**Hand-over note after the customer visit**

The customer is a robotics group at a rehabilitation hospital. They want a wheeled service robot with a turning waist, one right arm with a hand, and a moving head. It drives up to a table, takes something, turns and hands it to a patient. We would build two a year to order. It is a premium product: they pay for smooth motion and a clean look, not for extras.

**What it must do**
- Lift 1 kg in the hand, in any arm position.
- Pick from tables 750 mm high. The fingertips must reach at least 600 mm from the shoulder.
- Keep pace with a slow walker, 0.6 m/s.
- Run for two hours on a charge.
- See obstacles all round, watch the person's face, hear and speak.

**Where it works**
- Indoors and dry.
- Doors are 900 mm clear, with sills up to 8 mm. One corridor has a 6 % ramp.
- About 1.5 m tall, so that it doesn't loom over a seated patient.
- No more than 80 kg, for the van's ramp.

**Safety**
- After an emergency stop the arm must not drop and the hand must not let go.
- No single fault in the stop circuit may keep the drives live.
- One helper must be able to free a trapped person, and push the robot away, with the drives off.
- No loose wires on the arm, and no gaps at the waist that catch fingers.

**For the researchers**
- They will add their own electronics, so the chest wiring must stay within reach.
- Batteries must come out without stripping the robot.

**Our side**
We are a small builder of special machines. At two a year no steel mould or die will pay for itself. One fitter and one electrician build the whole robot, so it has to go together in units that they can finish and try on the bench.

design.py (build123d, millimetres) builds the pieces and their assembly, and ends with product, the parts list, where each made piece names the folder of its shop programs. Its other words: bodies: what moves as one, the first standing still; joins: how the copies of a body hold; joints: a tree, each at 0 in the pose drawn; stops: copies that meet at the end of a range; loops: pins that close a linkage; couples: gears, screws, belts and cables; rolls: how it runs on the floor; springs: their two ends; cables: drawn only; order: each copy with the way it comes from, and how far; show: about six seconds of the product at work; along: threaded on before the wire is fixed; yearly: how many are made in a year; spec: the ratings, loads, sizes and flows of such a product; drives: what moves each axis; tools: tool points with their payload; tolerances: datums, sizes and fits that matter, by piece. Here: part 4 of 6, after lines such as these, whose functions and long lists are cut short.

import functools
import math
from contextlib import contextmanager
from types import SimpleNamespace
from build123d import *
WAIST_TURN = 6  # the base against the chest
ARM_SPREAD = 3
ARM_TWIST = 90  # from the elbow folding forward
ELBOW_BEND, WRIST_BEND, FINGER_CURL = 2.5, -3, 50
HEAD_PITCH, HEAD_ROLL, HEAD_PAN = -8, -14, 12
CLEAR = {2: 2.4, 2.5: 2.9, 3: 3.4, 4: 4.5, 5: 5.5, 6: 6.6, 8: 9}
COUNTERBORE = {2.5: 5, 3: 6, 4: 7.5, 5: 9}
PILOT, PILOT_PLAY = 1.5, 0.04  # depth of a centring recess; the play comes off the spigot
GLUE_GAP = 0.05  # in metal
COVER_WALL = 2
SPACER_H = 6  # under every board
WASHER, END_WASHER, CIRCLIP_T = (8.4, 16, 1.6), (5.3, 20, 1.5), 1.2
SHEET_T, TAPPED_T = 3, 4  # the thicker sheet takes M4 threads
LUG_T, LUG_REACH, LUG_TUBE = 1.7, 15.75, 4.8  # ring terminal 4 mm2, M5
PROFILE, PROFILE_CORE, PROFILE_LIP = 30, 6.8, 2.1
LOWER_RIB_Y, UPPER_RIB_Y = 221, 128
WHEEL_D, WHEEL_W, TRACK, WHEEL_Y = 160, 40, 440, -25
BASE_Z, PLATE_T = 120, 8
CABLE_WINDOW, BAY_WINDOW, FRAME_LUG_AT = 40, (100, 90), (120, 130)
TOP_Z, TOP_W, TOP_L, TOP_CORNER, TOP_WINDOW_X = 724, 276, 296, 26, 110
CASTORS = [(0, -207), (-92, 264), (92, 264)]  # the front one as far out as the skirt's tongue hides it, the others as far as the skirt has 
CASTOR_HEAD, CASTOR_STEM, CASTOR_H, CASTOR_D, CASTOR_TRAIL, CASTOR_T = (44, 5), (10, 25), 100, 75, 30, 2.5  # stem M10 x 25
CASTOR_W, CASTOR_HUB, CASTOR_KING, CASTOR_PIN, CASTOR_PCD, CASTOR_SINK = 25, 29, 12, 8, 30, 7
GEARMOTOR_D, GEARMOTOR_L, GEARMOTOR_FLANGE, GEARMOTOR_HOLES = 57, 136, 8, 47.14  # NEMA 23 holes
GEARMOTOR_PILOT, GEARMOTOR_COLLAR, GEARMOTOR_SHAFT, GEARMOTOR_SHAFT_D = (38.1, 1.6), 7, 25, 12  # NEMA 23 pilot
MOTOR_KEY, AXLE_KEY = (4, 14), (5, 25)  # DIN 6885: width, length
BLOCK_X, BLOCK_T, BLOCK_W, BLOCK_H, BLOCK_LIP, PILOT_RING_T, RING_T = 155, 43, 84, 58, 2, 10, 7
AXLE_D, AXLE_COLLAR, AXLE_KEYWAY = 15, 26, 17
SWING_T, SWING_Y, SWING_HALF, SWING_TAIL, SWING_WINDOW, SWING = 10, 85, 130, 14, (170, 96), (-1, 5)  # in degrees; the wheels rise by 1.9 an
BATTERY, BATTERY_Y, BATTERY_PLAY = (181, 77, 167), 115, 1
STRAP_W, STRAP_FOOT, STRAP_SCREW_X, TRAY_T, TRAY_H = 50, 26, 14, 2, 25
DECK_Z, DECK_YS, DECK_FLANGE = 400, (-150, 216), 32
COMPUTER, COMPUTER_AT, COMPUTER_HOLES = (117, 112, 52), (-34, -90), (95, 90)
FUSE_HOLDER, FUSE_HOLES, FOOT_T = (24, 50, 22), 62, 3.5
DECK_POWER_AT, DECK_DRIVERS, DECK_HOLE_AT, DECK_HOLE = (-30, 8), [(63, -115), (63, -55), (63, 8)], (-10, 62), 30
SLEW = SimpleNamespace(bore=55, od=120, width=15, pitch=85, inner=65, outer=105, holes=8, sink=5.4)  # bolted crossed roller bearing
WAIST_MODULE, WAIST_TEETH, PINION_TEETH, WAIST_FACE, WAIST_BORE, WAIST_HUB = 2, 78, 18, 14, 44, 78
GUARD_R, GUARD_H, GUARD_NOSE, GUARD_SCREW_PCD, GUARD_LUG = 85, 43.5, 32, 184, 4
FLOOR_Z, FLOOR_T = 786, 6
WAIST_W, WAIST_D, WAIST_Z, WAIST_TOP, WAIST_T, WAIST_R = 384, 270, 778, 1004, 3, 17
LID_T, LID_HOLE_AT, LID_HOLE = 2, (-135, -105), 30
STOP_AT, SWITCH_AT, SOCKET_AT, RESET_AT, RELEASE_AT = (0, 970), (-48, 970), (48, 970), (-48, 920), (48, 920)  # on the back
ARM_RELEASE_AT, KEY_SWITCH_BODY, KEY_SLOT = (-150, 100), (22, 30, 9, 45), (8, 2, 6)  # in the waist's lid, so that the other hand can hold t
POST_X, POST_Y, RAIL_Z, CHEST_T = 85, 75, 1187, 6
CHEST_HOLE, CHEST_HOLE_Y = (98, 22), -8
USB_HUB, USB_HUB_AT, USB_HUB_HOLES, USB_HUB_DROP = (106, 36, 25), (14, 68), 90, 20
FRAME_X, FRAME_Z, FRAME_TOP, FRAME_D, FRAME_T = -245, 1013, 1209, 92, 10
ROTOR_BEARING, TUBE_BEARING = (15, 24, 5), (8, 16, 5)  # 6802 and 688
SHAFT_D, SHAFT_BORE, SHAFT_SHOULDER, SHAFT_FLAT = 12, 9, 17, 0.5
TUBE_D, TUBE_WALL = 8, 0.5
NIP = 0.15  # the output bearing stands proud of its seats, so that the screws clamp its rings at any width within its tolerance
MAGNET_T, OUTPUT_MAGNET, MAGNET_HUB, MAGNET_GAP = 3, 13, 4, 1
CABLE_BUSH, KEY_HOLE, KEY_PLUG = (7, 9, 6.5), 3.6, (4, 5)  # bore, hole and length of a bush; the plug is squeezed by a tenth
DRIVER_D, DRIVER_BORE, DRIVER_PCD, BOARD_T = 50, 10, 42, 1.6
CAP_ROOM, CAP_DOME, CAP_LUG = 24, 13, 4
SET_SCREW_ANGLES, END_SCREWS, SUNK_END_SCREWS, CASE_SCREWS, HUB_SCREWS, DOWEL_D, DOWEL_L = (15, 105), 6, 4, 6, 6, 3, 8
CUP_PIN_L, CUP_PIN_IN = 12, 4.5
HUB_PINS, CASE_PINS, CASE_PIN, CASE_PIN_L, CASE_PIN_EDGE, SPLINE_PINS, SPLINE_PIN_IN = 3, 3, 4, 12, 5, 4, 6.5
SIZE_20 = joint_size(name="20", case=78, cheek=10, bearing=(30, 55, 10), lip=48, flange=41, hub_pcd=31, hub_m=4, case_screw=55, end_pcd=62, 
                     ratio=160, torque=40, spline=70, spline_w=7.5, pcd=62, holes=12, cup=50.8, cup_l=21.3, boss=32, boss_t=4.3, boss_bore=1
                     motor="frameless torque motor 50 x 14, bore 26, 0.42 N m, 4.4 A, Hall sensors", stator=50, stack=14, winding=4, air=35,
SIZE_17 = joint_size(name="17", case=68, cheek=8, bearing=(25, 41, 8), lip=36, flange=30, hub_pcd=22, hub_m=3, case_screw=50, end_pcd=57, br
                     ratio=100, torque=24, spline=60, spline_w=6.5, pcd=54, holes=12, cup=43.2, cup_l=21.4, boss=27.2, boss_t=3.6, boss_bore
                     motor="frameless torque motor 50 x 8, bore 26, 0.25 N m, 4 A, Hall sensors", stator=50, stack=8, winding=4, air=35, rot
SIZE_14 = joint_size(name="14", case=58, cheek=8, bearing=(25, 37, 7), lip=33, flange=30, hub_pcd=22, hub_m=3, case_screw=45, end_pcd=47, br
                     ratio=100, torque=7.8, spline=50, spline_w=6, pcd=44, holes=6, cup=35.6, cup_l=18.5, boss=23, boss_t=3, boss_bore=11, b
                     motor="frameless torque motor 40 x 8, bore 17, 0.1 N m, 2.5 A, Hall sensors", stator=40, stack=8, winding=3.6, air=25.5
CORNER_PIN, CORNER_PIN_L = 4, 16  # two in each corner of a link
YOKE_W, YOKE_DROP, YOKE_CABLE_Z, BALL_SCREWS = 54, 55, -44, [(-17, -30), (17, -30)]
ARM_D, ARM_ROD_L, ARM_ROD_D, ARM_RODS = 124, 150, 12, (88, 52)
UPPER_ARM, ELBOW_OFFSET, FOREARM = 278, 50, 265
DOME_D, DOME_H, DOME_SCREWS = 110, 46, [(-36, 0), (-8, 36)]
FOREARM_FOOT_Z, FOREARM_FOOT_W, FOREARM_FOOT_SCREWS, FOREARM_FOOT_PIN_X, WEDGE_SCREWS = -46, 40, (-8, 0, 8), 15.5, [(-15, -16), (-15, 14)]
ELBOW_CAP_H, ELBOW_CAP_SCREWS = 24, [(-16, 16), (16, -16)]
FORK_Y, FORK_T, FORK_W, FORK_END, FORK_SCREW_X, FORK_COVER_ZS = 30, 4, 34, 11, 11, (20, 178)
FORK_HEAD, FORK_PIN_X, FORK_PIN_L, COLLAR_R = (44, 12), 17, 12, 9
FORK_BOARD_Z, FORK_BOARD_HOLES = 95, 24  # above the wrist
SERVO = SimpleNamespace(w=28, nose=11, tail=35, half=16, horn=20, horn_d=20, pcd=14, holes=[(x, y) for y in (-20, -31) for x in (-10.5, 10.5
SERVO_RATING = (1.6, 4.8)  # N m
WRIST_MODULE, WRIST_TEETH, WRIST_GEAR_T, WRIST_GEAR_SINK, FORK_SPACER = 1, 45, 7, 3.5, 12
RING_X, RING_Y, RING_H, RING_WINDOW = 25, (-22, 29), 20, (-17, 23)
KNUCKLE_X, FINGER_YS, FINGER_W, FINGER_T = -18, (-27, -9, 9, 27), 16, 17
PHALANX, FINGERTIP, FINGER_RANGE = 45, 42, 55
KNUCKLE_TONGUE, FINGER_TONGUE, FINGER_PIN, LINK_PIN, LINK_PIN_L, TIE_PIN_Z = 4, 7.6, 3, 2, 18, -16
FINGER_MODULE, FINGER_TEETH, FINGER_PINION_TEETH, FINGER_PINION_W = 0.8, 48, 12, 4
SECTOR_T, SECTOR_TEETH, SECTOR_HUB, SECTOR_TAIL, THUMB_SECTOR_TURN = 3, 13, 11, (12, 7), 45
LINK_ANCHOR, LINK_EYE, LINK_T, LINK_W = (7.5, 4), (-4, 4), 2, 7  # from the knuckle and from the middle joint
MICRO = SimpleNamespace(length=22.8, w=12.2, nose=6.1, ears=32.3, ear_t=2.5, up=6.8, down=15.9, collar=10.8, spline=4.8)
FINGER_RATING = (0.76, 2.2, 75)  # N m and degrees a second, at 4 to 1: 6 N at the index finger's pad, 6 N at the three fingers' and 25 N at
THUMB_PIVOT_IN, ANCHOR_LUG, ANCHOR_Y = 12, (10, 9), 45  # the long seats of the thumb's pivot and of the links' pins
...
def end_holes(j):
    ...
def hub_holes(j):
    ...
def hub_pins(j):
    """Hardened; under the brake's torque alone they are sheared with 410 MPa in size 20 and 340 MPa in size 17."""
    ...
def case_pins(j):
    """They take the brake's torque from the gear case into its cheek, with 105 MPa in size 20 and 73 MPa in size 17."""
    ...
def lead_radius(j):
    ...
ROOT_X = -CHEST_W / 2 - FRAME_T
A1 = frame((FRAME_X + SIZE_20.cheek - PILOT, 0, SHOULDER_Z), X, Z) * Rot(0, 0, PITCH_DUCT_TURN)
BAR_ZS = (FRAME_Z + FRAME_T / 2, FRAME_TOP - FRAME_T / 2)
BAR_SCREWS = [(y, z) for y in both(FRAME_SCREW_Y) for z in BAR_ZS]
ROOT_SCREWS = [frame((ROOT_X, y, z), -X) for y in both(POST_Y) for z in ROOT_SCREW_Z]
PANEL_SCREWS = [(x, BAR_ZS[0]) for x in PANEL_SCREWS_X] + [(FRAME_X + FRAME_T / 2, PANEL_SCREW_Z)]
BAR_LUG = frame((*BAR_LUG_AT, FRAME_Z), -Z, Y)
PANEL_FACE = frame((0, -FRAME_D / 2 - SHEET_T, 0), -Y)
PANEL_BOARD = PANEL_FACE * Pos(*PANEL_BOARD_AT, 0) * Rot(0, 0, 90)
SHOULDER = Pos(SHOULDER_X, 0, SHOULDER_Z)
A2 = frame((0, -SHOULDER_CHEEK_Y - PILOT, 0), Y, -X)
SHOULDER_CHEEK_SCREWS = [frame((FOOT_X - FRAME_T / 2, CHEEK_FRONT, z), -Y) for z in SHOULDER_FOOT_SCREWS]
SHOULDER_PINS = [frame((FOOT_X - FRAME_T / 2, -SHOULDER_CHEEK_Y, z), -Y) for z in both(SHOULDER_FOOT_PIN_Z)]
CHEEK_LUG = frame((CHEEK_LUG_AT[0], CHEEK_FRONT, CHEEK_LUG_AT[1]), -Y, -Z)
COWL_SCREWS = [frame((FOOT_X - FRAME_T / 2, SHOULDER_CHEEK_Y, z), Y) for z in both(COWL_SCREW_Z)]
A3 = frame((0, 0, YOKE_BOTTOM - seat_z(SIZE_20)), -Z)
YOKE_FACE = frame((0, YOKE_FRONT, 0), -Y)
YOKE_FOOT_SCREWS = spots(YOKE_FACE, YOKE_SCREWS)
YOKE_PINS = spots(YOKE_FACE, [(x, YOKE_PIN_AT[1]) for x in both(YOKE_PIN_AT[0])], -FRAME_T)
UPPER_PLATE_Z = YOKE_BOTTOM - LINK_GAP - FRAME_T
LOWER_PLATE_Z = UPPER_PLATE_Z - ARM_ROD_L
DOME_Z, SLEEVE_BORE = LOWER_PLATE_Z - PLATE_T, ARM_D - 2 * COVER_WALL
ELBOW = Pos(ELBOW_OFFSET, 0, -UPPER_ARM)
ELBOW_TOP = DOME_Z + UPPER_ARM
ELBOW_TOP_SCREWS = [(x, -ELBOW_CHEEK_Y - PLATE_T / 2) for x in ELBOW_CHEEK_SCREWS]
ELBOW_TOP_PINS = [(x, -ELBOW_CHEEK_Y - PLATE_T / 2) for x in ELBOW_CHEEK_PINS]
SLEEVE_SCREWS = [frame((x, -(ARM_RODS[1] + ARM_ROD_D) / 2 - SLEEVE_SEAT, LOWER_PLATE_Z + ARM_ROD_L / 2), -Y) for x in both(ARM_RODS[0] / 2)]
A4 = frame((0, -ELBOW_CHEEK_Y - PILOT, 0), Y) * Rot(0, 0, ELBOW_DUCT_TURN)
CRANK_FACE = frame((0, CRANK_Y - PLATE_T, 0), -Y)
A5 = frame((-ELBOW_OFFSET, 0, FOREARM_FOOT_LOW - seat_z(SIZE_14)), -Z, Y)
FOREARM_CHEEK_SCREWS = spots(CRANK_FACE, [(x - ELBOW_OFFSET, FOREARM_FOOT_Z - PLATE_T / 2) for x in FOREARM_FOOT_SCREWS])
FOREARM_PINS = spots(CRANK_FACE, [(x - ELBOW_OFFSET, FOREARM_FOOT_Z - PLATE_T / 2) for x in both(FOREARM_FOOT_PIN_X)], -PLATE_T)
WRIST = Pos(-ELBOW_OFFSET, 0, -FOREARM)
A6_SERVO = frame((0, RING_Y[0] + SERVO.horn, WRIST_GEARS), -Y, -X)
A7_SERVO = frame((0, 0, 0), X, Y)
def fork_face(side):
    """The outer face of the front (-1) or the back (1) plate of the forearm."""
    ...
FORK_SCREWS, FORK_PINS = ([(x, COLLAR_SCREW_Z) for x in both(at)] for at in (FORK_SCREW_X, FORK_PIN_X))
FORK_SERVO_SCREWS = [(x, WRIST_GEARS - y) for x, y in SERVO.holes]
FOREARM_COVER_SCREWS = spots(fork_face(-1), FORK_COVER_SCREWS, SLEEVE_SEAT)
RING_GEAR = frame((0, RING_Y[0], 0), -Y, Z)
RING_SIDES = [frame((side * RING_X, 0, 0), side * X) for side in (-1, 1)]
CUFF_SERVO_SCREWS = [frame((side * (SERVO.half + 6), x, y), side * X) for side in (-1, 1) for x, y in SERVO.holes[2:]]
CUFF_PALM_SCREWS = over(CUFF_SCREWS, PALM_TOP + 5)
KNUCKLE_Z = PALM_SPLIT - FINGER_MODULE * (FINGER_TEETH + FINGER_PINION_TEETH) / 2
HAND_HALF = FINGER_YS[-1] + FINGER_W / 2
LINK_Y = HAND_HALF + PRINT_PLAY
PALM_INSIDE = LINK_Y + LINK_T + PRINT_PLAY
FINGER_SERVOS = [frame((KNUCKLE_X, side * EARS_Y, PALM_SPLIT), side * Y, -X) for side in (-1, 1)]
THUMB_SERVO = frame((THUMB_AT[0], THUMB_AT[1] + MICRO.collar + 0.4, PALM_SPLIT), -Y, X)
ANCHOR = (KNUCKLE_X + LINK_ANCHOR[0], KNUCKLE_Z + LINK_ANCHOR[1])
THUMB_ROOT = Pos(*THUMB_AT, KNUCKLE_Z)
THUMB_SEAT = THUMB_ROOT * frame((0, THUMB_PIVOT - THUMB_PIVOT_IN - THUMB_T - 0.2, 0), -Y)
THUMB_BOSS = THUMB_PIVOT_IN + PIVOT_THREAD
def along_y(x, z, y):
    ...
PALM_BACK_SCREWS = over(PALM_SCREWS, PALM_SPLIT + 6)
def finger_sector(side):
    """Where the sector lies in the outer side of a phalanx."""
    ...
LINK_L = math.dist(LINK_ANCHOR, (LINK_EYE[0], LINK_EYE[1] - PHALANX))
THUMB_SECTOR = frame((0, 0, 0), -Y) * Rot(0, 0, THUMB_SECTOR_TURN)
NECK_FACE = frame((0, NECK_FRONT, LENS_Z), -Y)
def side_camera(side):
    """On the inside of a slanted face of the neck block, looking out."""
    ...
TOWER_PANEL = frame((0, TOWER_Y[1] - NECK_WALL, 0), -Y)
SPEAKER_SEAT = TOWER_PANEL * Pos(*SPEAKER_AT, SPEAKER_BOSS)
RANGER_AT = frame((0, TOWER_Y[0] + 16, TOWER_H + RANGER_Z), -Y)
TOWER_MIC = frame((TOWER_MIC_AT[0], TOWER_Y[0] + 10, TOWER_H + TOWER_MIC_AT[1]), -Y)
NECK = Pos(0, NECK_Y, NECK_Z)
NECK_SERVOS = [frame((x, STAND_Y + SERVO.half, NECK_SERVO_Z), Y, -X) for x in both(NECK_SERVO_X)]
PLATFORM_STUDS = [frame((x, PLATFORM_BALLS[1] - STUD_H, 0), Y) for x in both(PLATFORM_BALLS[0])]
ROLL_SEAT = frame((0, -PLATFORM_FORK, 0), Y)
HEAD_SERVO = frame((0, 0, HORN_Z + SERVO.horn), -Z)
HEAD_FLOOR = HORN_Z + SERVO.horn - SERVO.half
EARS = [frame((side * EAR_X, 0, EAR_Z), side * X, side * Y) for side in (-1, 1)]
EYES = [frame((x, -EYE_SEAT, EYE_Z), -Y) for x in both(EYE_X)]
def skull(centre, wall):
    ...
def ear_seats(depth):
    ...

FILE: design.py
def make_head_jaw():
    with BuildPart() as jaw:
        skull(JAW_CENTRE, 0)
        split(bisect_by=Plane((0, 0, JAW_RIM), z_dir=Z.rotate(Axis.X, JAW_RISE)), keep=Keep.TOP)
        with BuildPart(mode=Mode.SUBTRACT):
            skull(JAW_CENTRE, HEAD_WALL)
            block(both(HEAD_R), both(HEAD_R), (HEAD_FLOOR - HEAD_FLOOR_T, HEAD_FLOOR), Mode.SUBTRACT)
        ear_seats(13)
        split(bisect_by=Plane.XY.offset(HEAD_CREASE), keep=Keep.BOTTOM)
        bore([level(HEAD_FLOOR)], SERVO.horn_d + 2, HEAD_FLOOR_T)
        bore(spots(HEAD_SERVO, SERVO.holes, SERVO.half + HEAD_FLOOR_T), CLEAR[2.5], HEAD_FLOOR_T)
        bore(over([(0, -34)], HEAD_FLOOR), 26, HEAD_FLOOR_T)  # for the cables
        with BuildSketch(Plane.XZ):
            SlotOverall(*NAPE_SLOT)
        extrude(amount=-HEAD_R, mode=Mode.SUBTRACT)
    return jaw.part


def make_head_dome():
    with BuildPart() as dome:
        skull(HEAD_CENTRE, 0)
        with BuildPart(mode=Mode.SUBTRACT):
            skull(HEAD_CENTRE, HEAD_WALL)
            bore(lifted(EYES, 40), EYE_D + 5, 40)
        bore(lifted(EYES, 40), EYE_D, 40)
        ear_seats(12)
        split(bisect_by=Plane.XY.offset(HEAD_CREASE), keep=Keep.TOP)
    return dome.part


def make_ear():
    screws = [(0, v) for v in EAR_SCREWS]
    with BuildPart() as ear:
        Cone(EAR_D / 2, EAR_D / 2 - 2, EAR_T, align=UP)
        fillet(ear.edges().group_by(Axis.Z)[-1], 4)
        bore([FLIP], MIC_D + 0.1, EAR_T - 3)
        Hole(1.5)
        bore(over(screws, EAR_T), CLEAR[3], EAR_T)
        bore(over(screws, EAR_T), COUNTERBORE[3], EAR_T - 5)
    return ear.part


# ================================================================ where the copies lie, and the order in which they go together
PLACES, BODIES, JOINS, JOINTS, COUPLES, LOOPS, DRIVES, STOPS, SPRINGS, CABLES, GROUPS, ORDER = {}, {}, [], [], [], [], [], [], [], [], [], []
BENCHES = [ORDER]
ORIGIN = Location()


def xyz(v):
    return [round(c, 6) + 0.0 for c in v]


def point(at, p=(0, 0, 0)):
    return (at * Pos(*p)).position


def direction(at, v=Z):
    return point(at, v) - at.position


def copy(name, body, at):
    PLACES.setdefault(name, []).append(at)
    BODIES.setdefault(body, []).append(f"{name}-{len(PLACES[name])}")
    return BODIES[body][-1]


def copies(name, piece):
    return [at * piece for at in PLACES[name]]


def put(names, way, travel, then=()):
    """then: further straight moves, counted from the place outward."""
    route = {"path": [xyz(way * travel), *then]} if then else {"from": xyz(way), "travel": travel}
    BENCHES[-1].append({"put": names, **(route if BENCHES[-1] else {})})
    return names


def fit(name, body, at, way=Z, travel=60):
    """One copy; it comes from that side of its own axes."""
    return put([copy(name, body, at)], direction(at, way), travel)[0]


def fit_all(name, body, places, way=Z, travel=30):
    """Copies that come from the same side go in at one step."""
    steps = {}
    for at in places:
        steps.setdefault(tuple(round(c, 4) for c in direction(at, way)), (direction(at, way), []))[1].append(copy(name, body, at))
    return [name for side, names in steps.values() for name in put(names, side, travel)]


def fit_unit(parts, at, way=Z, travel=60):
    """The parts of one bought unit, each (name, body) or (name, body, place in the unit)."""
    return put([copy(name, body, at * (inside[0] if inside else ORIGIN)) for name, body, *inside in parts], direction(at, way), travel)


def inserts(size, body, places, piece):
    join(fit_all(f"Insert {size}", body, places, Z, 15), piece, "press")  # they are knurled, and melted in


def screws(size, body, places, kind="Cap screw"):
    # cap screws are of class 12.9, and every screw in metal goes in with thread locker, which isn't listed
    return fit_all(f"{kind} {size}", body, places, Z, float(size.split("x")[1]) + 8)


@contextmanager
def aside(name, way, travel, then=()):
    """A group that is built on the bench, and then brought in as one."""
    BENCHES.append([])
    yield
    GROUPS.append({"group": name, "steps": BENCHES.pop()})
    put(["@" + name], way, travel, then)


def join(a, b, how):
    JOINS.extend([p, b, how] for p in ([a] if isinstance(a, str) else a))


def hinge(name, on, moves, at, axis=Z, limits=None, pose=0, **more):
    JOINTS.append({"name": name, "type": "hinge", "on": on, "moves": moves, "at": xyz(at.position), "axis": xyz(direction(at, axis)), **({"range": [v - pose for v in limits]} if limits else {}), **more})


def drive(joint, by, rated, peak, speed, **more):
    DRIVES.append({"joint": joint, "by": list(by), "rated": rated, "peak": peak, "speed": speed, **more})


def mesh(teeth, toward, mate_teeth, mate_turn=0):
    """The turn of a gear that lies in the direction toward from its mate."""
    return toward + 180 - (180 - (toward - mate_turn) * mate_teeth) / teeth


def elbow_of(a, b, reach_a, reach_b, side):
    """Where two links from the points a and b of a plane meet: the angle of the first."""
    span = math.dist(a, b)
    return math.degrees(math.atan2(b[1] - a[1], b[0] - a[0]) + side * math.acos((reach_a ** 2 + span ** 2 - reach_b ** 2) / (2 * reach_a * span)))


def bearing(name, at, fixed, turning, way=Z, travel=60):
    """Gives the inner ring."""
    return fit_unit([(name + " outer ring", fixed), (name + " inner ring", turning)], at, way, travel)[1]


def board(name, body, at, holes):
    """A board on its spacers; at lies on the face that carries it."""
    fit_all("Board spacer", body, spots(at, holes), Z, 12)
    card = fit(name, body, at * Pos(0, 0, SPACER_H), Z, 25)
    screws("M3x12", body, spots(at, holes, SPACER_H + BOARD_T))
    return card


def hammer_nuts(body, places, under_head, travel):
    """They slide down the slots of the uprights."""
    return fit_all("Hammer nut", body, [frame(point(at, (0, 0, -under_head - PROFILE_LIP)), direction(at), Z) for at in places], X, travel)


def gearmotor(at, fixed, turning, way, travel):
    """With the key in its shaft."""
    with aside(turning + " motor", direction(at[0], way), travel):
        parts = fit_unit([("Gearmotor", fixed), ("Gearmotor shaft", turning, at[1])], at[0])
        fit("Motor key", turning, at[0] * at[1] * Pos(key_seat(MOTOR_KEY, GEARMOTOR_SHAFT_D)[0], 0, MOTOR_KEY_Z), X, 12)
    return parts


def grommets(name, body, places, panel):
    join(fit_all(name, body, places, Z, 20), panel, "snap")  # folded into the hole, they spring open


def lug(body, at):
    fit("Ring terminal", body, at, Z, 15)
    screws("M5x8", body, [at * Pos(0, 0, LUG_T)])


def end_screw(body, at):
    washer = fit("End washer", body, at, Z, 15)
    screws("M5x12", body, [at * Pos(0, 0, END_WASHER[2])])
    return washer


# ---------------------------------------------------------------- base
BASE = Rot(0, 0, WAIST_TURN)
WHEELS = {name: BASE * frame((side * BLOCK_X, WHEEL_Y, WHEEL_D / 2), side * X, side * Y) for name, side in (("right wheel", -1), ("left wheel", 1))}
BATTERY_BAY = BASE * Pos(0, BATTERY_Y, BASE_TOP + TRAY_T)
BATTERIES = spots(BATTERY_BAY, [(0, y) for y in both(BATTERY[1] / 2)])
FUSE = BATTERY_BAY * Pos(0, 0, STRAP_TOP)
FRAME_LUG = BASE * frame((*FRAME_LUG_AT, BASE_TOP), Z, Y)
DECK_TOP = BASE * Pos(0, 0, DECK_Z)
WAIST_MOTOR = BASE * Pos(0, PINION_Y, TOP_FACE + GEARMOTOR_FLANGE)
ROLLING = []


def wheel_unit(wheel, at):
    with aside(wheel + " unit", Z, 120):
        fit("Wheel block", "swing axle", at)
        with aside(wheel + " axle", direction(at, -Z), 90):  # the axle stands on its collar, and each bearing is pressed on by its inner ring; the outer rings then slide into the block
            axle = fit("Axle", wheel, at)
            outer = bearing("Wheel bearing", at * Pos(0, 0, OUTER_BEARING_Z), "swing axle", wheel, -Z)
            fit("Spacer ring", "swing axle", at * Pos(0, 0, OUTER_BEARING_Z - RING_T), -Z)
            inner = bearing("Wheel bearing", at * Pos(0, 0, INNER_BEARING_Z), "swing axle", wheel, -Z)
            join([outer, inner], axle, "press")
            fit("Circlip", wheel, at * Pos(0, 0, INNER_BEARING_Z - CIRCLIP_T), -Z, 25)
        fit("Pilot ring", "swing axle", at, -Z)
        motor = gearmotor((at, ORIGIN), "swing axle", wheel, -Z, 50)
        screws("M4x16", "swing axle", [at * f for f in under(grid(GEARMOTOR_HOLES, GEARMOTOR_HOLES), -GEARMOTOR_FLANGE)])
        fit("Axle key", wheel, at * Pos(key_seat(AXLE_KEY, AXLE_D)[0], 0, AXLE_KEY_Z), X, 12)
        _, tread = fit_unit([("Wheel centre", wheel), ("Wheel tread", wheel)], at * Pos(0, 0, WHEEL_Z))
        end_screw(wheel, at * Pos(0, 0, AXLE_END + 0.5))
    hinge(wheel, "swing axle", wheel, at, Z if direction(at).X > 0 else -Z)
    drive(wheel, motor, 8, 12, 540, brake=True)
    ROLLING.append([wheel, tread])


def swing_axle():
    hinge("swing axle", "base", "swing axle", BASE * Pos(0, SWING_Y, SWING_Z), X, SWING)
    posts = fit_all("Spring post", "base", spots(BASE, SPRINGS_AT), -Z)
    screws("M5x20", "base", spots(BASE, SPRINGS_AT, BASE_TOP))
    for seat in spots(BASE, SPRINGS_AT, SWING_TOP):
        SPRINGS.append({"copy": fit("Swing spring", "base", seat, -Z, 110), "from": ["base", xyz(point(seat, (0, 0, SPRING_L)))], "to": ["swing axle", xyz(seat.position)]})
    with aside("swing axle", -Z, 170):
        plate = fit("Swing plate", "swing axle", BASE)
        for name, pin in zip(("right hanger", "left hanger"), (BASE * f for f in SWING_PINS)):
            join(fit("Dowel 6x24", "swing axle", pin * Pos(0, 0, -SWING_PIN_IN), Z, 30), plate, "press")
            with aside(name, direction(pin), 20):
                hanger = fit("Hanger", "base", pin * Pos(0, 0, HANGER_X - SWING_HALF))
                join(fit("Hanger bush", "base", pin * Pos(0, 0, HANGER_X - SWING_HALF), -Z, 15), hanger, "glue")
        for wheel, at in WHEELS.items():
            wheel_unit(wheel, at)
        screws("M6x20", "swing axle", [BASE * f for f in under(WHEEL_BLOCK_SCREWS, SWING_TOP - SWING_T)])
    screws("M5x20", "base", spots(BASE, HANGER_TOP_SCREWS, BASE_TOP))
    washers = [end_screw("base", BASE * f) for f in under(SPRINGS_AT, SPRING_POST_END)]
    STOPS.extend({"joint": "swing axle", "at": at, "between": [plate, stop]} for at, stop in zip(SWING, (posts[0], washers[0])))


def castor(name, centre):
    at, trailing = BASE * Pos(*centre, CASTOR_H), Rot(0, 0, 90)
    fit("Castor block", "base", at, -Z, 30)
    screws("M5x20", "base", [at * f for f in under(CASTOR_HOLES, CASTOR_SINK)])
    *_, wheel = fit_unit([("Castor plate", "base"), ("Castor fork", name + " fork", trailing), ("Castor wheel", name + " wheel", trailing)], at, -Z, 30)
    hinge(name + " swivel", "base", name + " fork", at)
    hinge(name + " wheel", name + " fork", name + " wheel", at * trailing * CASTOR_AXLE)
    ROLLING.append([name + " wheel", wheel])


def skirt_half(name, at):
    lower, upper = under(rib_screws(LOWER_RIB_Y), BASE_TOP), over(rib_screws(UPPER_RIB_Y), TOP_Z)
    with aside(name, direction(at, -Y), 330):
        shell = fit("Skirt half", "base", at)
        for rib, seats in (("Lower rib", lower), ("Upper rib", upper)):
            with aside(f"{name} {rib.lower()}", direction(at, Y), 300):
                glued = fit(rib, "base", at)
                inserts("M4", "base", [at * f for f in seats], glued)
            join(glued, shell, "glue")
        join([fit(lid, "base", at, Y, 200) for lid in ("Right skirt lid", "Left skirt lid")], shell, "glue")
        join([fit(lap, "base", at, Y, 40) for lap in ("Right seam strip", "Left seam strip")], shell, "glue")
    screws("M4x16", "base", lifted([at * f for f in lower + upper], PLATE_T))


def lay_out_base():
    plate = fit("Base plate", "base", BASE * Pos(0, 0, BASE_Z))
    grommets("Plate grommet", "base", spots(BASE, BASE_WINDOWS, BASE_TOP), plate)
    lug("base", FRAME_LUG)
    fit_all("Laser scanner", "base", [BASE * foot for foot in SCANNER_FEET])
    screws("M3x12", "base", spots(BASE, SCANNER_SCREWS, BASE_TOP), "Button screw")
    fit("Battery tray", "base", BATTERY_BAY * Pos(0, 0, -TRAY_T) * LAID, Y)
    fit_all("Battery post", "base", spots(BATTERY_BAY, BATTERY_POSTS))
    screws("M5x20", "base", [BATTERY_BAY * f for f in under(BATTERY_POSTS, -TRAY_T - PLATE_T)])
    fit_all("Column", "base", spots(BASE, COLUMNS, BASE_TOP))
    screws("M8x25", "base", [BASE * f for f in under(COLUMNS, BASE_Z)])
    swing_axle()
    for name, centre in zip(("front castor", "right castor", "left castor"), CASTORS):
        castor(name, centre)

    hammer_nuts("base", [DECK_TOP * f for f in DECK_SCREWS], TAPPED_T, 360)
    with aside("deck", Z, 380):
        deck = fit("Deck", "base", DECK_TOP * LAID)
        grommets("Deck grommet", "base", spots(DECK_TOP, [DECK_HOLE_AT]), deck)
        fit("Computer", "base", DECK_TOP * Pos(*COMPUTER_AT))
        screws("M3x8", "base", [DECK_TOP * f for f in under(grid(*COMPUTER_HOLES, COMPUTER_AT), -TAPPED_T)])
        board("Power board", "base", DECK_TOP * Pos(*DECK_POWER_AT), grid(*POWER_HOLES))
        for centre in DECK_DRIVERS:
            board("Driver board", "base", DECK_TOP * Pos(*centre), DRIVER_HOLES)
        for name, centre, _ in DECK_UNITS:
            fit(name, "base", DECK_TOP * Pos(*centre))
        screws("M4x8", "base", spots(DECK_TOP, DECK_UNIT_SCREWS, FOOT_T))
    screws("M6x12", "base", [DECK_TOP * f for f in DECK_SCREWS])

    with aside("top plate", Z, 160):
        fit("Top plate", "base", BASE * Pos(0, 0, TOP_Z))
        fit_unit([("Waist bearing outer ring", "base", BASE), ("Waist bearing inner ring", "torso")], Pos(0, 0, SLEW_Z))
        screws("M5x16", "base", spots(BASE, SLEW_OUTER, SLEW_Z + SLEW.width - SLEW.sink))
        turn = Rot(0, 0, mesh(PINION_TEETH, 90, WAIST_TEETH, -WAIST_TURN))
        motor = gearmotor((WAIST_MOTOR, turn), "base", "waist pinion", Z, 160)
        screws("M4x16", "base", spots(WAIST_MOTOR, grid(GEARMOTOR_HOLES, GEARMOTOR_HOLES)))
        pinion = fit("Waist pinion", "waist pinion", WAIST_MOTOR * turn * Pos(0, 0, GEARMOTOR_COLLAR))
        end_screw("waist pinion", WAIST_MOTOR * Pos(0, 0, GEARMOTOR_COLLAR + PINION_W))
    screws("M8x25", "base", spots(BASE, COLUMNS, TOP_FACE))
    wheel = fit("Waist wheel", "torso", Pos(0, 0, SLEW_Z + SLEW.width))
    join(fit("Cable grip", "torso", Pos(0, 0, GRIP_Z), Z, 20), wheel, "press")  # it goes in once the trunk's cables are threaded
    fit("Gear guard", "base", BASE * Pos(0, 0, TOP_FACE))
    screws("M4x12", "base", spots(BASE, GUARD_SCREWS, TOP_FACE + GUARD_LUG))

    for at in BATTERIES:
        fit("Battery", "base", at, Y, 260)
    with aside("battery strap", direction(BASE, Y), 260):
        strap = fit("Battery strap", "base", BATTERY_BAY * Rot(0, 0, -90) * LAID)
        fit("Fuse holder", "base", FUSE)
        screws("M4x8", "base", spots(FUSE, FUSE_SCREWS, FOOT_T))
        join(fit("Battery foam", "base", FUSE * Pos(0, 0, -TAPPED_T), -Z, 20), strap, "glue")
    screws("M5x12", "base", spots(BATTERY_BAY, STRAP_SCREWS, TAPPED_T))
    screws("M5x12", "base", spots(BATTERY_BAY, BATTERY_POSTS, STRAP_TOP))
    skirt_half("front skirt", BASE)
    skirt_half("back skirt", BASE * Rot(0, 0, 180))

    hinge("waist", "base", "torso", Pos(0, 0, SLEW_Z), Z, (-180, 180), -WAIST_TURN)
    hinge("waist pinion", "base", "waist pinion", WAIST_MOTOR)
    COUPLES.append({"follows": "waist pinion", "drive": "waist", "ratio": -WAIST_TEETH / PINION_TEETH, "between": [pinion, wheel]})
    drive("waist", motor, 30, 48, 60, brake=True)


# ---------------------------------------------------------------- neck block and sensor tower
NECK_BLOCK = Pos(0, 0, CHEST_TOP)
TOWER = NECK_BLOCK * Pos(0, 0, NECK_H)
WIDE_CAMERA = NECK_BLOCK * NECK_FACE * Pos(0, 0, -NECK_WALL - SHEET_T)
LAMPS = spots(TOWER * TOWER_PANEL, [(0, z) for z in LAMPS_Z], -NECK_WALL)
SPEAKER = TOWER * SPEAKER_SEAT * Pos(0, 0, SPEAKER_FLANGE[1])


def lay_out_neck_block():
    with aside("neck block", Z, 40):
        shell = fit("Neck block", "torso", NECK_BLOCK)
        with aside("sensor tower", Z, 30):
            tower = fit("Sensor tower", "torso", TOWER)
            join(fit_all("Lamp", "torso", LAMPS, -Z), tower, "glue")
            fit("Loudspeaker", "torso", SPEAKER)
            screws("2.2x6.5", "torso", spots(SPEAKER, SPEAKER_SCREWS), "Tapping screw")
            join(fit("Microphone", "torso", TOWER * TOWER_MIC * Pos(0, 0, -MIC_L)), tower, "glue")
            fit("Range sensor", "torso", TOWER * RANGER_AT)
            screws("M3x8", "torso", [TOWER * RANGER_AT * f for f in under(RANGER_SCREWS, -4)], "Button screw")
        with aside("wide camera", Y, 100):
            fit("Camera plate", "torso", WIDE_CAMERA)
            fit("Wide camera", "torso", WIDE_CAMERA, -Z, 30)
            screws("M3x6", "torso", [WIDE_CAMERA * f for f in under(CAMERA_SCREWS, -3)], "Button screw")
        screws("M3x6", "torso", spots(NECK_BLOCK * NECK_FACE, grid(*LENS_SCREWS)), "Button screw")
        screws("2.9x9.5", "torso", [NECK_BLOCK * f for f in under(TOWER_SCREWS, NECK_H - NECK_WALL)], "Tapping screw")
        join(fit_all("Side camera", "torso", [NECK_BLOCK * side_camera(side) for side in (-1, 1)], -Z, 22), shell, "glue")
    screws("2.9x13", "torso", under(NECK_SCREWS, CHEST_Z), "Tapping screw")


# ---------------------------------------------------------------- torso
BACK = Rot(0, 0, 180)
USB_HUB_TOP = Pos(*USB_HUB_AT, CHEST_Z - USB_HUB_DROP)
NECK_BOARD = Pos(*NECK_BOARD_AT, CHEST_TOP)
PANEL_PARTS = [("Stop button", STOP_AT), ("Main switch", SWITCH_AT), ("Charging socket", SOCKET_AT), ("Push button", RESET_AT), ("Key switch", RELEASE_AT)]
ARM_RELEASE = Pos(*ARM_RELEASE_AT, WAIST_TOP)


def lay_out_torso():
    with aside("chest frame", Z, 40):
        fit("Floor plate", "torso", Pos(0, 0, FLOOR_Z))
        fit_all("Post", "torso", over(POSTS, FLOOR_TOP))
        screws("M8x25", "torso", under(POSTS, FLOOR_Z))
        fit_all("Side bracket", "torso", [LAID, BACK * LAID], Y)
        screws("M4x10", "torso", under(BRACKET_SCREWS, FLOOR_Z), "Button screw")
    screws("M5x60", "torso", over(SLEW_INNER, FLOOR_TOP))
    lid = fit("Waist lid", "torso", Pos(0, 0, LID_Z), Z, 220)
    grommets("Lid grommet", "torso", over([LID_HOLE_AT], WAIST_TOP), lid)
    screws("M4x6", "torso", over(BRACKET_SCREWS, WAIST_TOP), "Button screw")
    fit("Key switch", "torso", ARM_RELEASE)
    fit("Key switch nut", "torso", ARM_RELEASE * level(-LID_T, False))
    hammer_nuts("torso", HAT_POST_SCREWS, SHEET_T, 140)
    hammer_nuts("torso", lifted(ROOT_SCREWS, SHEET_T - FRAME_T), SHEET_T, 170)
    fit_all("Rail", "torso", [Pos(x, 0, RAIL_Z + PROFILE / 2) * LAID for x in both(POST_X)], Y)
    with aside("chest plate", Z, 90):
        plate = fit("Chest plate", "torso", Pos(0, 0, CHEST_Z))
        grommets("Slot grommet", "torso", over([(0, CHEST_HOLE_Y)], CHEST_TOP), plate)
        lay_out_neck_block()
        fit_all("Hub spacer", "torso", spots(USB_HUB_TOP, USB_HUB_SCREWS), -Z)
        fit("USB hub", "torso", USB_HUB_TOP, -Z)
        screws("M3x35", "torso", spots(USB_HUB_TOP, USB_HUB_SCREWS, USB_HUB_DROP + CHEST_T))
        board("Servo board", "torso", NECK_BOARD, SERVO_BOARD_HOLES)
    fit_all("Washer M8", "torso", over(POSTS, CHEST_TOP))
    screws("M8x55", "torso", over(POSTS, CHEST_TOP + WASHER[2]))

    fit("Waist front cover", "torso", ORIGIN, -Y, 150)
    with aside("waist back cover", Y, 150):
        fit("Waist back cover", "torso", BACK)
        for name, at in PANEL_PARTS:
            fit_unit([(name, "torso"), *[(name + " head", "torso")] * (name == "Stop button")], BACK * waist_panel(at))
            fit(name + " nut", "torso", BACK * waist_panel(at) * level(-WAIST_T, False))
    screws("M4x8", "torso", [side * f for side in (ORIGIN, BACK) for f in COVER_SCREWS], "Button screw")

    fit("Cover bracket", "torso", ORIGIN, X)
    screws("M6x10", "torso", HAT_POST_SCREWS)
    with aside("shoulder cover", X, 170):
        cover = fit("Shoulder cover", "torso", ORIGIN)
        inserts("M4", "torso", HAT_COVER_SCREWS, cover)
    screws("M4x10", "torso", lifted(HAT_COVER_SCREWS, SHEET_T), "Button screw")


# ---------------------------------------------------------------- arm
YOKE = SHOULDER * Rot(0, ARM_SPREAD, 0)
UPPER_ELBOW = YOKE * ELBOW
ELBOW_LINK = UPPER_ELBOW * Rot(0, -ELBOW_BEND, 0)
FOREARM_LINK = ELBOW_LINK * WRIST
HAND = FOREARM_LINK * Rot(0, -WRIST_BEND, 0)
# name: size, body and place of its cases, body and place of its hub, whether it has a cap
ARM_JOINTS = {"shoulder pitch": (SIZE_20, "torso", A1, "shoulder", A1, True),
              "shoulder roll": (SIZE_20, "shoulder", SHOULDER * A2, "yoke", YOKE * A2, True),
              "arm twist": (SIZE_20, "upper arm", YOKE * A3, "yoke", YOKE * A3, False),
              "elbow": (SIZE_17, "upper arm", UPPER_ELBOW * A4, "elbow", ELBOW_LINK * A4, True),
              "forearm twist": (SIZE_14, "forearm", ELBOW_LINK * A5, "elbow", ELBOW_LINK * A5, False)}
MOTORS = {}


def cable_bush(body, at, plate):
    join(fit("Cable bush", body, at, Z, 12), plate, "glue")

def arm_joint(name):
    """Reducer, seals, motor, brake, encoder and driver in their cases, brought to the cheek that is on the bench, and screwed to it."""
    j, housing, at, output, turned, capped = ARM_JOINTS[name]
    rotor, size, z = name + " rotor", " " + j.name, lambda height: at * Pos(0, 0, height)
    leads = Pos(*polar(lead_radius(j), 270))
    with aside(name + " joint", direction(at), 40):
        hub = fit("Output hub" + size, output, turned)
        races = [bearing("Output bearing" + size, at, housing, output)]
        gear_case = fit("Gear case" + size, housing, at)
        join(fit_all(f"Dowel 3x{CUP_PIN_L}", output, spots(turned, cup_pins(j), j.bearing[2] - PILOT - CUP_PIN_IN), Z, 45), hub, "press")
        fit("Clamp disc" + size, output, turned)
        cup = fit("Flexspline" + size, output, turned * Pos(0, 0, j.spline_z))
        screws("M3x14" if j.boss_t > 3 else "M3x12", output, spots(turned, cup_holes(j), j.cup_z + j.boss_t))
        if j.brake:
            join(fit_all(f"Dowel 3x{CUP_PIN_L}", housing, spots(at, spline_pins(j), j.spline_z - SPLINE_PIN_IN), Z, 20), gear_case, "press")
            join(fit_all(f"Dowel {CASE_PIN}x{CASE_PIN_L}", housing, spots(at, case_pins(j), NIP - CASE_PIN_L / 2), -Z, 20), gear_case, "press")
        fit("Circular spline" + size, housing, z(j.spline_z))
        with aside(name + " motor", direction(at), 40):
            case = fit("Motor case" + size, housing, at)
            races.append(bearing("Rotor bearing", z(j.front_z), housing, rotor))
            stator, _ = fit_unit([("Stator" + size, housing), ("Windings" + size, housing)], z(j.stack_z))
            with aside(name + " rotor", direction(at), 70):
                shaft = fit("Rotor shaft" + size, rotor, at)
                magnets = fit("Rotor" + size, rotor, z(j.stack_z))
            races.append(bearing("Rotor bearing", z(j.end_z), housing, rotor))
            fit("Wave washer", housing, z(j.end_z + ROTOR_BEARING[2]))
            cable_bush(housing, z(j.brake_z if j.brake else j.end_z + CABLE_BUSH[2]) * leads, fit("End plate" + size, housing, at))
            screws("M3x14" if j.brake else "M3x10", housing, spots(at, end_holes(j)[capped::1 + capped], j.brake_z if j.brake else j.brake_z - 3.2))
            join(fit("Rotor seal", housing, z(j.wave_z + 0.5), -Z, 30), case, "press")
            plug = fit("Wave generator" + size, rotor, z(j.spline_z), -Z, 30)
            join(fit("Tube seal", rotor, z(j.spline_z), -Z, 15), plug, "press")
            fit_all("Set screw M3x4", rotor, [z(j.top_z + j.wave_h / 2) * f for f in radial(SHAFT_D - 0.03 + 8, SET_SCREW_ANGLES, 0)], Z, 40)
            join(fit_all("Grease plug", housing, [at * f for f in radial(j.case - 0.4, SET_SCREW_ANGLES, j.key_z)], Z, 12), case, "press")
            join([magnets, plug], shaft, "glue")
            join(stator, case, "glue")
        tube = fit("Cable tube" + size, output, at, Z, 140)
        if j.brake:
            fit_unit([("Brake", housing), ("Brake disc", rotor)], z(j.brake_z))
        join([hub, bearing("Tube bearing", z(j.back_z - PILOT), housing, output)], tube, "glue")
        guide = fit("Tube guide", housing, z(j.back_z))
        screws("M3x25" if j.brake else "M3x12", housing, spots(at, BRAKE_HOLES, j.guide_z))  # metal on metal; they stay in when the driver comes off
        if not j.brake:
            cable_bush(housing, z(j.guide_z) * leads, guide)
        board("Driver board", housing, z(j.guide_z), DRIVER_HOLES)
        seat = z(j.tube_z - MAGNET_T - MAGNET_HUB)
        fit("Output magnet", output, seat)
        fit_all("Set screw M2x3", output, lifted([seat * f for f in MAGNET_SCREW], (TUBE_D - GLUE_GAP - OUTPUT_MAGNET) / 2 + 3), Z, 8)
    screws(f"M3x{j.case_screw}", housing, spots(at * level(PILOT - j.cheek + 3.2, False), case_holes(j)))
    join([races[0], *fit_all("Dowel 3x8", output, spots(turned, hub_pins(j), j.hub_z - DOWEL_L / 2), -Z, 20)], hub, "press")
    join(races[1:], shaft, "press")
    MOTORS[name] = (stator, magnets, plug, cup)


def joint_cap(name):
    j, housing, at, *_ = ARM_JOINTS[name]
    fit("Joint cap " + j.name, housing, at, Z, 100)
    screws("M3x18", housing, spots(at, end_holes(j)[::2], j.brake_z + CAP_LUG))


def hub_screws(name, plate):
    j, _, _, output, at, _ = ARM_JOINTS[name]
    cable_bush(output, at * level(j.hub_z + PILOT - j.cheek, False), plate)
    screws("M4x10" if j.hub_m == 4 else "M3x8", output, [at * f for f in under(hub_holes(j), j.hub_z + PILOT - j.cheek + j.hub_m + 0.2)])


def corner_pins(body, at, places, plate):
    """They are tight in the edge of that plate."""
    join(fit_all(f"Dowel {CORNER_PIN}x{CORNER_PIN_L}", body, lifted([at * f for f in places], -CORNER_PIN_L / 2), Z, 24), plate, "press")


def arm_axis(name, on, moves, axis, limits, pose=0, **more):
    j, housing, at, *_ = ARM_JOINTS[name]
    stator, magnets, plug, cup = MOTORS[name]
    hinge(name, on, moves, at, axis, limits, pose, **more)
    hinge(name + " rotor", housing, name + " rotor", at, axis if housing == on else -axis)
    COUPLES.append({"follows": name + " rotor", "drive": name, "ratio": -j.ratio, "between": [plug, cup], "unit": True})
    drive(name, (stator, magnets), j.rated, j.peak, j.speed, brake=j.brake)


def bus_servo(at, fixed, turning, way=Z, travel=40):
    return fit_unit([("Bus servo", fixed), ("Bus servo horn", turning, at[1])], at[0], way, travel)


def micro_servo(name, servo, sector, turn):
    """It is laid into its bed, over the sector of that joint, which has a tooth at that turn."""
    u, v = polar(1, mesh(FINGER_PINION_TEETH, 90, FINGER_TEETH, turn))
    output = HAND * frame(servo.position, direction(servo), Vector(u, 0, v))
    motor = put([copy("Micro servo", "hand", HAND * servo), copy("Micro servo pinion", name + " pinion", output)], direction(HAND), 25)
    hinge(name + " pinion", "hand", name + " pinion", HAND * Pos(point(servo, (0, 0, MICRO.collar))), -Y)
    COUPLES.append({"follows": name + " pinion", "drive": name, "ratio": -FINGER_TEETH / FINGER_PINION_TEETH, "between": [motor[1], sector]})
    drive(name, motor, *FINGER_RATING)


def fingers(name, ys, curl, side):
    """One finger, or three that long pins tie together; the crossed link lies on the outer side."""
    knuckle = Pos(KNUCKLE_X, 0, KNUCKLE_Z) * Rot(0, -curl, 0)
    middle = point(knuckle, (0, 0, -PHALANX))
    tip_curl = elbow_of((middle.X, middle.Z), ANCHOR, math.hypot(*LINK_EYE), LINK_L, 1) - math.degrees(math.atan2(LINK_EYE[1], LINK_EYE[0]))
    tip = Pos(middle) * Rot(0, -tip_curl, 0)
    eye = point(tip, (LINK_EYE[0], 0, LINK_EYE[1]))
    pin, y = 16 if len(ys) == 1 else 50, sum(ys) / len(ys)
    with aside(name, direction(HAND, -Z), 30):
        outer = HAND * knuckle * Pos(0, ys[-1], 0)
        bones = [fit("Index phalanx" if side < 0 else "Little phalanx", name, outer)]
        sector = fit("Finger sector", name, outer * finger_sector(side), -side * Z, 10)
        join(sector, bones[0], "glue")
        bones += fit_all("Phalanx", name, [HAND * knuckle * Pos(0, at, 0) for at in ys[:-1]])
        tips = fit_all("Fingertip", name + " tip", [HAND * tip * Pos(0, at, 0) for at in ys], -Z)
        join(bones, fit(f"Dowel 3x{pin}", name, HAND * knuckle * along_y(0, -PHALANX, y - pin / 2), Z, 60), "press")
        if len(ys) > 1:
            join(tips, fit(f"Dowel 3x{pin}", name + " tip", HAND * tip * along_y(0, TIE_PIN_Z, y - pin / 2), Z, 60), "press")
    anchor = Vector(ANCHOR[0], side * (LINK_Y + LINK_T / 2), ANCHOR[1])
    along = Vector(eye.X - anchor.X, 0, eye.Z - anchor.Z).normalized()
    fit("Finger link", name + " link", HAND * frame(anchor, side * Y, along), X, 60)
    anchor_pin = fit("Dowel 3x10", "hand", HAND * frame((anchor.X, side * (HAND_HALF + 0.1), anchor.Z), side * Y), Z, 15)
    join(fit("Link pin", name + " tip", HAND * frame((eye.X, side * PALM_INSIDE, eye.Z), side * Y), Z, 25), tips[-1], "press")

    hinge(name, "hand", name, HAND * knuckle * Pos(0, y, 0), -Y, (0, FINGER_RANGE), curl)
    hinge(name + " tip", name, name + " tip", HAND * tip * Pos(0, y, 0), -Y)
    hinge(name + " link", "hand", name + " link", HAND * Pos(anchor), -Y)
    LOOPS.append({"between": [name + " link", name + " tip"], "at": xyz(point(HAND, (eye.X, anchor.Y, eye.Z))), "axis": xyz(direction(HAND, Y))})
    micro_servo(name, FINGER_SERVOS[side > 0], sector, curl)
    return anchor_pin


def lay_out_hand():
    at, root = HAND, HAND * THUMB_ROOT
    knuckles = fit("Knuckle block", "hand", at)
    inserts("M3", "hand", [at * THUMB_SEAT * level(-THUMB_BOSS, False)], knuckles)
    join([fingers("index finger", FINGER_YS[:1], 0, -1), fingers("three fingers", FINGER_YS[1:], FINGER_CURL, 1)], knuckles, "press")
    join(fit("Dowel 3x70", "hand", at * along_y(KNUCKLE_X, KNUCKLE_Z, -HAND_HALF), Z, 85), knuckles, "press")
    with aside("thumb", direction(at, -Z), 30):
        thumb = fit("Thumb", "thumb", root)
        sector = fit("Finger sector", "thumb", root * THUMB_SECTOR, -Z, 10)
    join(sector, thumb, "glue")
    fit("Shoulder screw 4x20", "hand", at * THUMB_SEAT * level(-THUMB_PIVOT_IN), Z, 32)
    hinge("thumb", "hand", "thumb", root, -Y, (-45, 30))
    micro_servo("thumb", THUMB_SERVO, sector, THUMB_SECTOR_TURN)
    fit("Palm back", "hand", at)
    screws("2.2x13", "hand", [at * f for f in PALM_BACK_SCREWS], "Tapping screw")
    fit("Cuff", "hand", at)
    screws("2.9x13", "hand", [at * f for f in CUFF_PALM_SCREWS], "Tapping screw")


def lay_out_wrist():
    """The hand on its servo, in the gimbal ring."""
    at = HAND
    lay_out_hand()
    motor = bus_servo((at * A7_SERVO, ORIGIN), "hand", "wrist ring", Y)
    screws("M2.5x12", "hand", [at * f for f in CUFF_SERVO_SCREWS])
    with aside("wrist ring", direction(at), 40):
        ring = fit("Wrist ring", "wrist ring", at)
        join([fit("Dowel 6x16", "wrist ring", at * RING_GEAR * Pos(0, 0, RING_Y[0] - RING_WINDOW[0]), Z, 20), fit("Dowel 6x10", "wrist ring", at * along_y(0, 0, RING_WINDOW[1]), Z, 20)], ring, "press")
        gear = fit("Wrist gear", "wrist ring", at * RING_GEAR, Z, 20)
        screws("M2.5x8", "wrist ring", spots(at * RING_GEAR, HORN_HOLES, WRIST_GEAR_T - WRIST_GEAR_SINK))
    screws("M2.5x8", "wrist ring", spots(at * RING_SIDES[1], HORN_HOLES))
    fit("Idler shim", "wrist ring", at * frame((-SERVO.horn, 0, 0), -X, Z), X, 30)
    screws("M2.5x8", "wrist ring", spots(at * RING_SIDES[0], HORN_HOLES))
    hinge("wrist side bend", "wrist ring", "hand", at, X, (-10, 30))
    drive("wrist side bend", motor, *SERVO_RATING, 270)
    return gear


FOREARM_BOARD = FOREARM_LINK * fork_face(-1) * Pos(0, FORK_BOARD_Z, 0) * level(-FORK_T, False)


def lay_out_forearm():
    at, turn = FOREARM_LINK, Rot(0, 0, mesh(WRIST_TEETH, 270, WRIST_TEETH, 270 + WRIST_BEND))
    ring_gear, ties = lay_out_wrist(), spots(at * fork_face(-1), FORK_SERVO_SCREWS[2:])
    for side in (1, -1):
        with aside("back fork plate" if side > 0 else "front fork plate", direction(at, side * Y), 70):
            plate = fit("Fork plate", "forearm", at * Rot(0, 0, 90 - 90 * side))
            join(fit("Wrist bush", "forearm", at * fork_face(side) * Pos(0, 0, -FORK_T), -Z, 15), plate, "glue")
            if side < 0:
                board("Servo board", "forearm", FOREARM_BOARD, SERVO_BOARD_HOLES)
        if side > 0:
            seats = spots(at * fork_face(1), FORK_SERVO_SCREWS)
            fit_all("Servo spacer", "forearm", [f * level(-FORK_T, False) for f in seats])
            motor = bus_servo((at * A6_SERVO, turn), "forearm", "wrist pinion")
            screws("M2.5x25", "forearm", seats)
            pinion = fit("Wrist gear", "wrist pinion", at * A6_SERVO * turn * Pos(0, 0, SERVO.horn), Z, 20)
            screws("M2.5x6", "wrist pinion", spots(at * A6_SERVO * turn, HORN_HOLES, SERVO.horn + WRIST_GEAR_T - WRIST_GEAR_SINK))
            with aside("wrist guard", direction(at, -Y), 20):
                guard = fit("Wrist guard", "forearm", at)
                join(fit_all("Fork spacer", "forearm", [seat * level(-FORK_T, False) for seat in ties], -Z, 20), guard, "glue")
    screws("M2.5x20", "forearm", ties)
    with aside("forearm drive", direction(at), 110):
        collar = fit("Forearm collar", "forearm", at)
        arm_joint("forearm twist")
    for side in (-1, 1):
        screws("M3x10", "forearm", spots(at * fork_face(side), FORK_SCREWS), "Button screw")
        join(fit_all(f"Dowel 3x{FORK_PIN_L}", "forearm", spots(at * fork_face(side), FORK_PINS, -FORK_PIN_L), Z, 20), collar, "press")
    hinge("wrist bend", "forearm", "wrist ring", at, -Y, (-90, 90), WRIST_BEND)
    hinge("wrist pinion", "forearm", "wrist pinion", at * A6_SERVO)
    COUPLES.append({"follows": "wrist pinion", "drive": "wrist bend", "ratio": -1, "between": [pinion, ring_gear]})
    drive("wrist bend", motor, *SERVO_RATING, 270)

    at = ELBOW_LINK
    foot = fit("Forearm foot", "elbow", at, Z, 30)
    hub_screws("forearm twist", foot)
    corner_pins("elbow", at, FOREARM_PINS, foot)
    cheek = fit("Forearm cheek", "elbow", at, -Y, 30)
    screws("M4x16", "elbow", [at * f for f in FOREARM_CHEEK_SCREWS])
    fit("Elbow wedge", "elbow", at, Z, 110)
    screws("M3x10", "elbow", spots(at, shifted(WEDGE_SCREWS, (-ELBOW_OFFSET, 0)), FOREARM_FOOT_Z + 3))
    return cheek


def lay_out_upper_arm():
    at = YOKE
    fit("Lower arm plate", "upper arm", at)
    fit_all("Arm rod", "upper arm", spots(at, grid(*ARM_RODS), LOWER_PLATE_Z))
    screws("M5x12", "upper arm", [at * f for f in under(grid(*ARM_RODS), DOME_Z + 5.2)])
    with aside("elbow drive", direction(at, -Z), 30):
        corner_pins("upper arm", UPPER_ELBOW, over(ELBOW_TOP_PINS, ELBOW_TOP), fit("Elbow cheek", "upper arm", UPPER_ELBOW))
        arm_joint("elbow")
    screws("M4x16", "upper arm", spots(UPPER_ELBOW, ELBOW_TOP_SCREWS, ELBOW_TOP + PLATE_T))
    fit("Elbow dome", "upper arm", UPPER_ELBOW, -X, 130)
    screws("2.9x16", "upper arm", spots(at, DOME_SCREWS, LOWER_PLATE_Z), "Tapping screw")
    joint_cap("elbow")
    with aside("twist drive", direction(at), 140):
        fit("Upper arm plate", "upper arm", at)
        arm_joint("arm twist")
    screws("M5x16", "upper arm", spots(at, grid(*ARM_RODS), UPPER_PLATE_Z + FRAME_T - 5.2))
    foot = fit("Yoke foot", "yoke", at, Z, 30)
    hub_screws("arm twist", foot)
    with aside("forearm", direction(at, -Y), 140):
        cheek = lay_out_forearm()
    hub_screws("elbow", cheek)
    fit("Elbow cap", "elbow", ELBOW_LINK, -Y, 40)
    screws("M3x10", "elbow", spots(ELBOW_LINK * CRANK_FACE, ELBOW_CAP_SCREWS, 4))
    return foot


def lay_out_sleeves():
    for name, body, at, seats, screw in (("Arm sleeve", "upper arm", YOKE, SLEEVE_SCREWS, "M3x10"), ("Forearm cover", "forearm", FOREARM_LINK, FOREARM_COVER_SCREWS, "M3x8")):
        for half in (at, at * BACK):
            fit(name, body, half, -Y, 80)
            screws(screw, body, [half * f for f in seats], "Button screw")


def lay_out_arm():
    with aside("shoulder frame", -X, 40):
        fit("Shoulder plate", "torso", ORIGIN)
        arm_joint("shoulder pitch")
        joint_cap("shoulder pitch")
        fit_all("Frame bar", "torso", [Pos(0, 0, z) for z in BAR_ZS], X)
        screws("M4x16", "torso", [frame((FRAME_X + 4.2, y, z), -X) for y, z in BAR_SCREWS])
        fit("Root plate", "torso", ORIGIN, X)
        screws("M4x16", "torso", [frame((ROOT_X + FRAME_T - 4.2, y, z), X) for y, z in BAR_SCREWS])
    screws("M6x16", "torso", ROOT_SCREWS)
    fit("Board panel", "torso", ORIGIN, -Y)
    screws("M3x8", "torso", spots(PANEL_FACE, PANEL_SCREWS), "Button screw")
    board("Power board", "torso", PANEL_BOARD, grid(*POWER_HOLES))
    lug("torso", BAR_LUG)
    foot = fit("Shoulder foot", "shoulder", SHOULDER, -X, 30)
    hub_screws("shoulder pitch", foot)
    corner_pins("shoulder", SHOULDER, SHOULDER_PINS, foot)
    with aside("arm", -Y, 260):
        foot = lay_out_upper_arm()
        with aside("roll drive", direction(YOKE), 60):
            fit("Shoulder cheek", "shoulder", SHOULDER)
            arm_joint("shoulder roll")
            joint_cap("shoulder roll")
            cheek = fit("Yoke cheek", "yoke", YOKE, -Y, 30)
            cable_bush("yoke", YOKE * YOKE_FACE * Pos(0, YOKE_CABLE_Z), cheek)
            hub_screws("shoulder roll", cheek)
        corner_pins("yoke", YOKE, YOKE_PINS, foot)
        screws("M4x16", "yoke", lifted([YOKE * f for f in YOKE_FOOT_SCREWS], -4.2))
        fit("Shoulder ball", "yoke", YOKE, -Y, 50)
        screws("M3x10", "yoke", spots(YOKE * YOKE_FACE, BALL_SCREWS, 4))
    screws("M5x20", "shoulder", [SHOULDER * f for f in SHOULDER_CHEEK_SCREWS])
    lug("shoulder", SHOULDER * CHEEK_LUG)
    lay_out_sleeves()
    fit("Shoulder cowl", "shoulder", SHOULDER, Y, 140)
    screws("M3x8", "shoulder", lifted([SHOULDER * f for f in COWL_SCREWS], COVER_WALL), "Button screw")
    arm_axis("shoulder pitch", "torso", "shoulder", Z, (-205, 60))
    arm_axis("shoulder roll", "shoulder", "yoke", Z, (-15, 165), ARM_SPREAD)  # further in, the upper arm would strike the shoulder's frame
    arm_axis("arm twist", "yoke", "upper arm", -Z, (-135, 135), ARM_TWIST)
    arm_axis("elbow", "upper arm", "elbow", -Z, (-15, 135), ELBOW_BEND, after={"arm twist": -ARM_TWIST})
    arm_axis("forearm twist", "elbow", "forearm", -Z, (-105, 105))


# ---------------------------------------------------------------- neck and head
CROSS_AT = NECK * Rot(HEAD_PITCH, 0, 0)
PLATFORM = CROSS_AT * Rot(0, HEAD_ROLL, 0)
HEAD = PLATFORM * Rot(0, 0, HEAD_PAN)


def lay_out_head():
    fit("Head jaw", "head", HEAD)
    motor = bus_servo((HEAD * HEAD_SERVO, Rot(0, 0, HEAD_PAN)), "head", "neck platform", -Z)
    screws("M2.5x8", "head", spots(HEAD * HEAD_SERVO, SERVO.holes, SERVO.half + HEAD_FLOOR_T))
    with aside("head dome", direction(HEAD), 60):
        dome = fit("Head dome", "head", HEAD)
        join(fit_all("Eye camera", "head", [HEAD * f for f in EYES], -Z), dome, "glue")
    for name, seat in zip(("right ear", "left ear"), EARS):
        with aside(name, direction(HEAD * seat), 20):
            ear = fit("Ear", "head", HEAD * seat)
            join(fit("Microphone", "head", HEAD * seat * Pos(0, 0, EAR_T - 3 - MIC_L), -Z, 20), ear, "glue")
        screws("2.9x13", "head", spots(HEAD * seat, [(0, v) for v in EAR_SCREWS], 5), "Tapping screw")
    with aside("neck platform", direction(HEAD, -Z), 50):
        platform = fit("Neck platform", "neck platform", PLATFORM)
        inserts("M3", "neck platform", [PLATFORM * f for f in PLATFORM_STUDS], platform)
        join(fit("Insert M3", "neck platform", PLATFORM * ROLL_SEAT * level(-4, False), Z, 15), platform, "press")  # from the front, until it is flush inside
    screws("M2.5x10", "neck platform", [PLATFORM * f for f in under(HORN_HOLES, PLATFORM_Z + 2)])
    hinge("head pan", "neck platform", "head", HEAD * Pos(0, 0, HORN_Z), Z, (-90, 90), HEAD_PAN)
    drive("head pan", motor, *SERVO_RATING, 90)


def crank_turn(side):
    """How far a neck servo's horn is turned, so that its rod reaches the platform's ball."""
    ball = point(NECK_SERVOS[side > 0].inverse() * PLATFORM * PLATFORM_STUDS[side > 0], (0, 0, STUD_H))
    flat = math.sqrt(ROD_CENTRES ** 2 - (ball.Z - SERVO.horn - CRANK_T - STUD_H) ** 2)
    return Rot(0, 0, elbow_of((0, 0), (ball.X, ball.Y), CRANK, flat, side))


def neck_rod(name, side):
    horn = NECK_SERVOS[side > 0] * crank_turn(side) * Pos(0, 0, SERVO.horn)
    studs = horn * Pos(CRANK, 0, CRANK_T), PLATFORM * PLATFORM_STUDS[side > 0]
    low, high = (point(stud, (0, 0, STUD_H)) for stud in studs)
    along = (high - low).normalized()
    rod = frame(low, along, Y.cross(along).normalized())
    with aside(name + " rod", direction(studs[1]), 6, then=[[0, 0, -30], [0, 70, 0]]):
        fit("Neck rod", name + " rod", rod * Pos(0, 0, (ROD_CENTRES + ROD_L) / 2))
        for body, stud, socket in zip((name + " crank", "neck platform"), studs, (rod, rod * Pos(0, 0, ROD_CENTRES) * Rot(0, 180, 0))):
            fit("Nut M3", name + " rod", socket * Pos(0, 0, SOCKET_L), -Z, 14)
            put([copy("Ball socket", name + " rod", socket), copy("Ball stud", body, stud)], direction(socket, -Z), 20)
        fit("Neck crank", name + " crank", horn, -Z, 15)
    screws("M2.5x6", name + " crank", spots(horn, HORN_HOLES, CRANK_T))
    hinge(name + " crank", "torso", name + " crank", horn)
    JOINTS.append({"name": name + " rod", "type": "ball", "on": name + " crank", "moves": name + " rod", "at": xyz(low), "axis": xyz(along)})
    LOOPS.append({"between": [name + " rod", "neck platform"], "type": "ball", "at": xyz(high), "axis": xyz(along)})
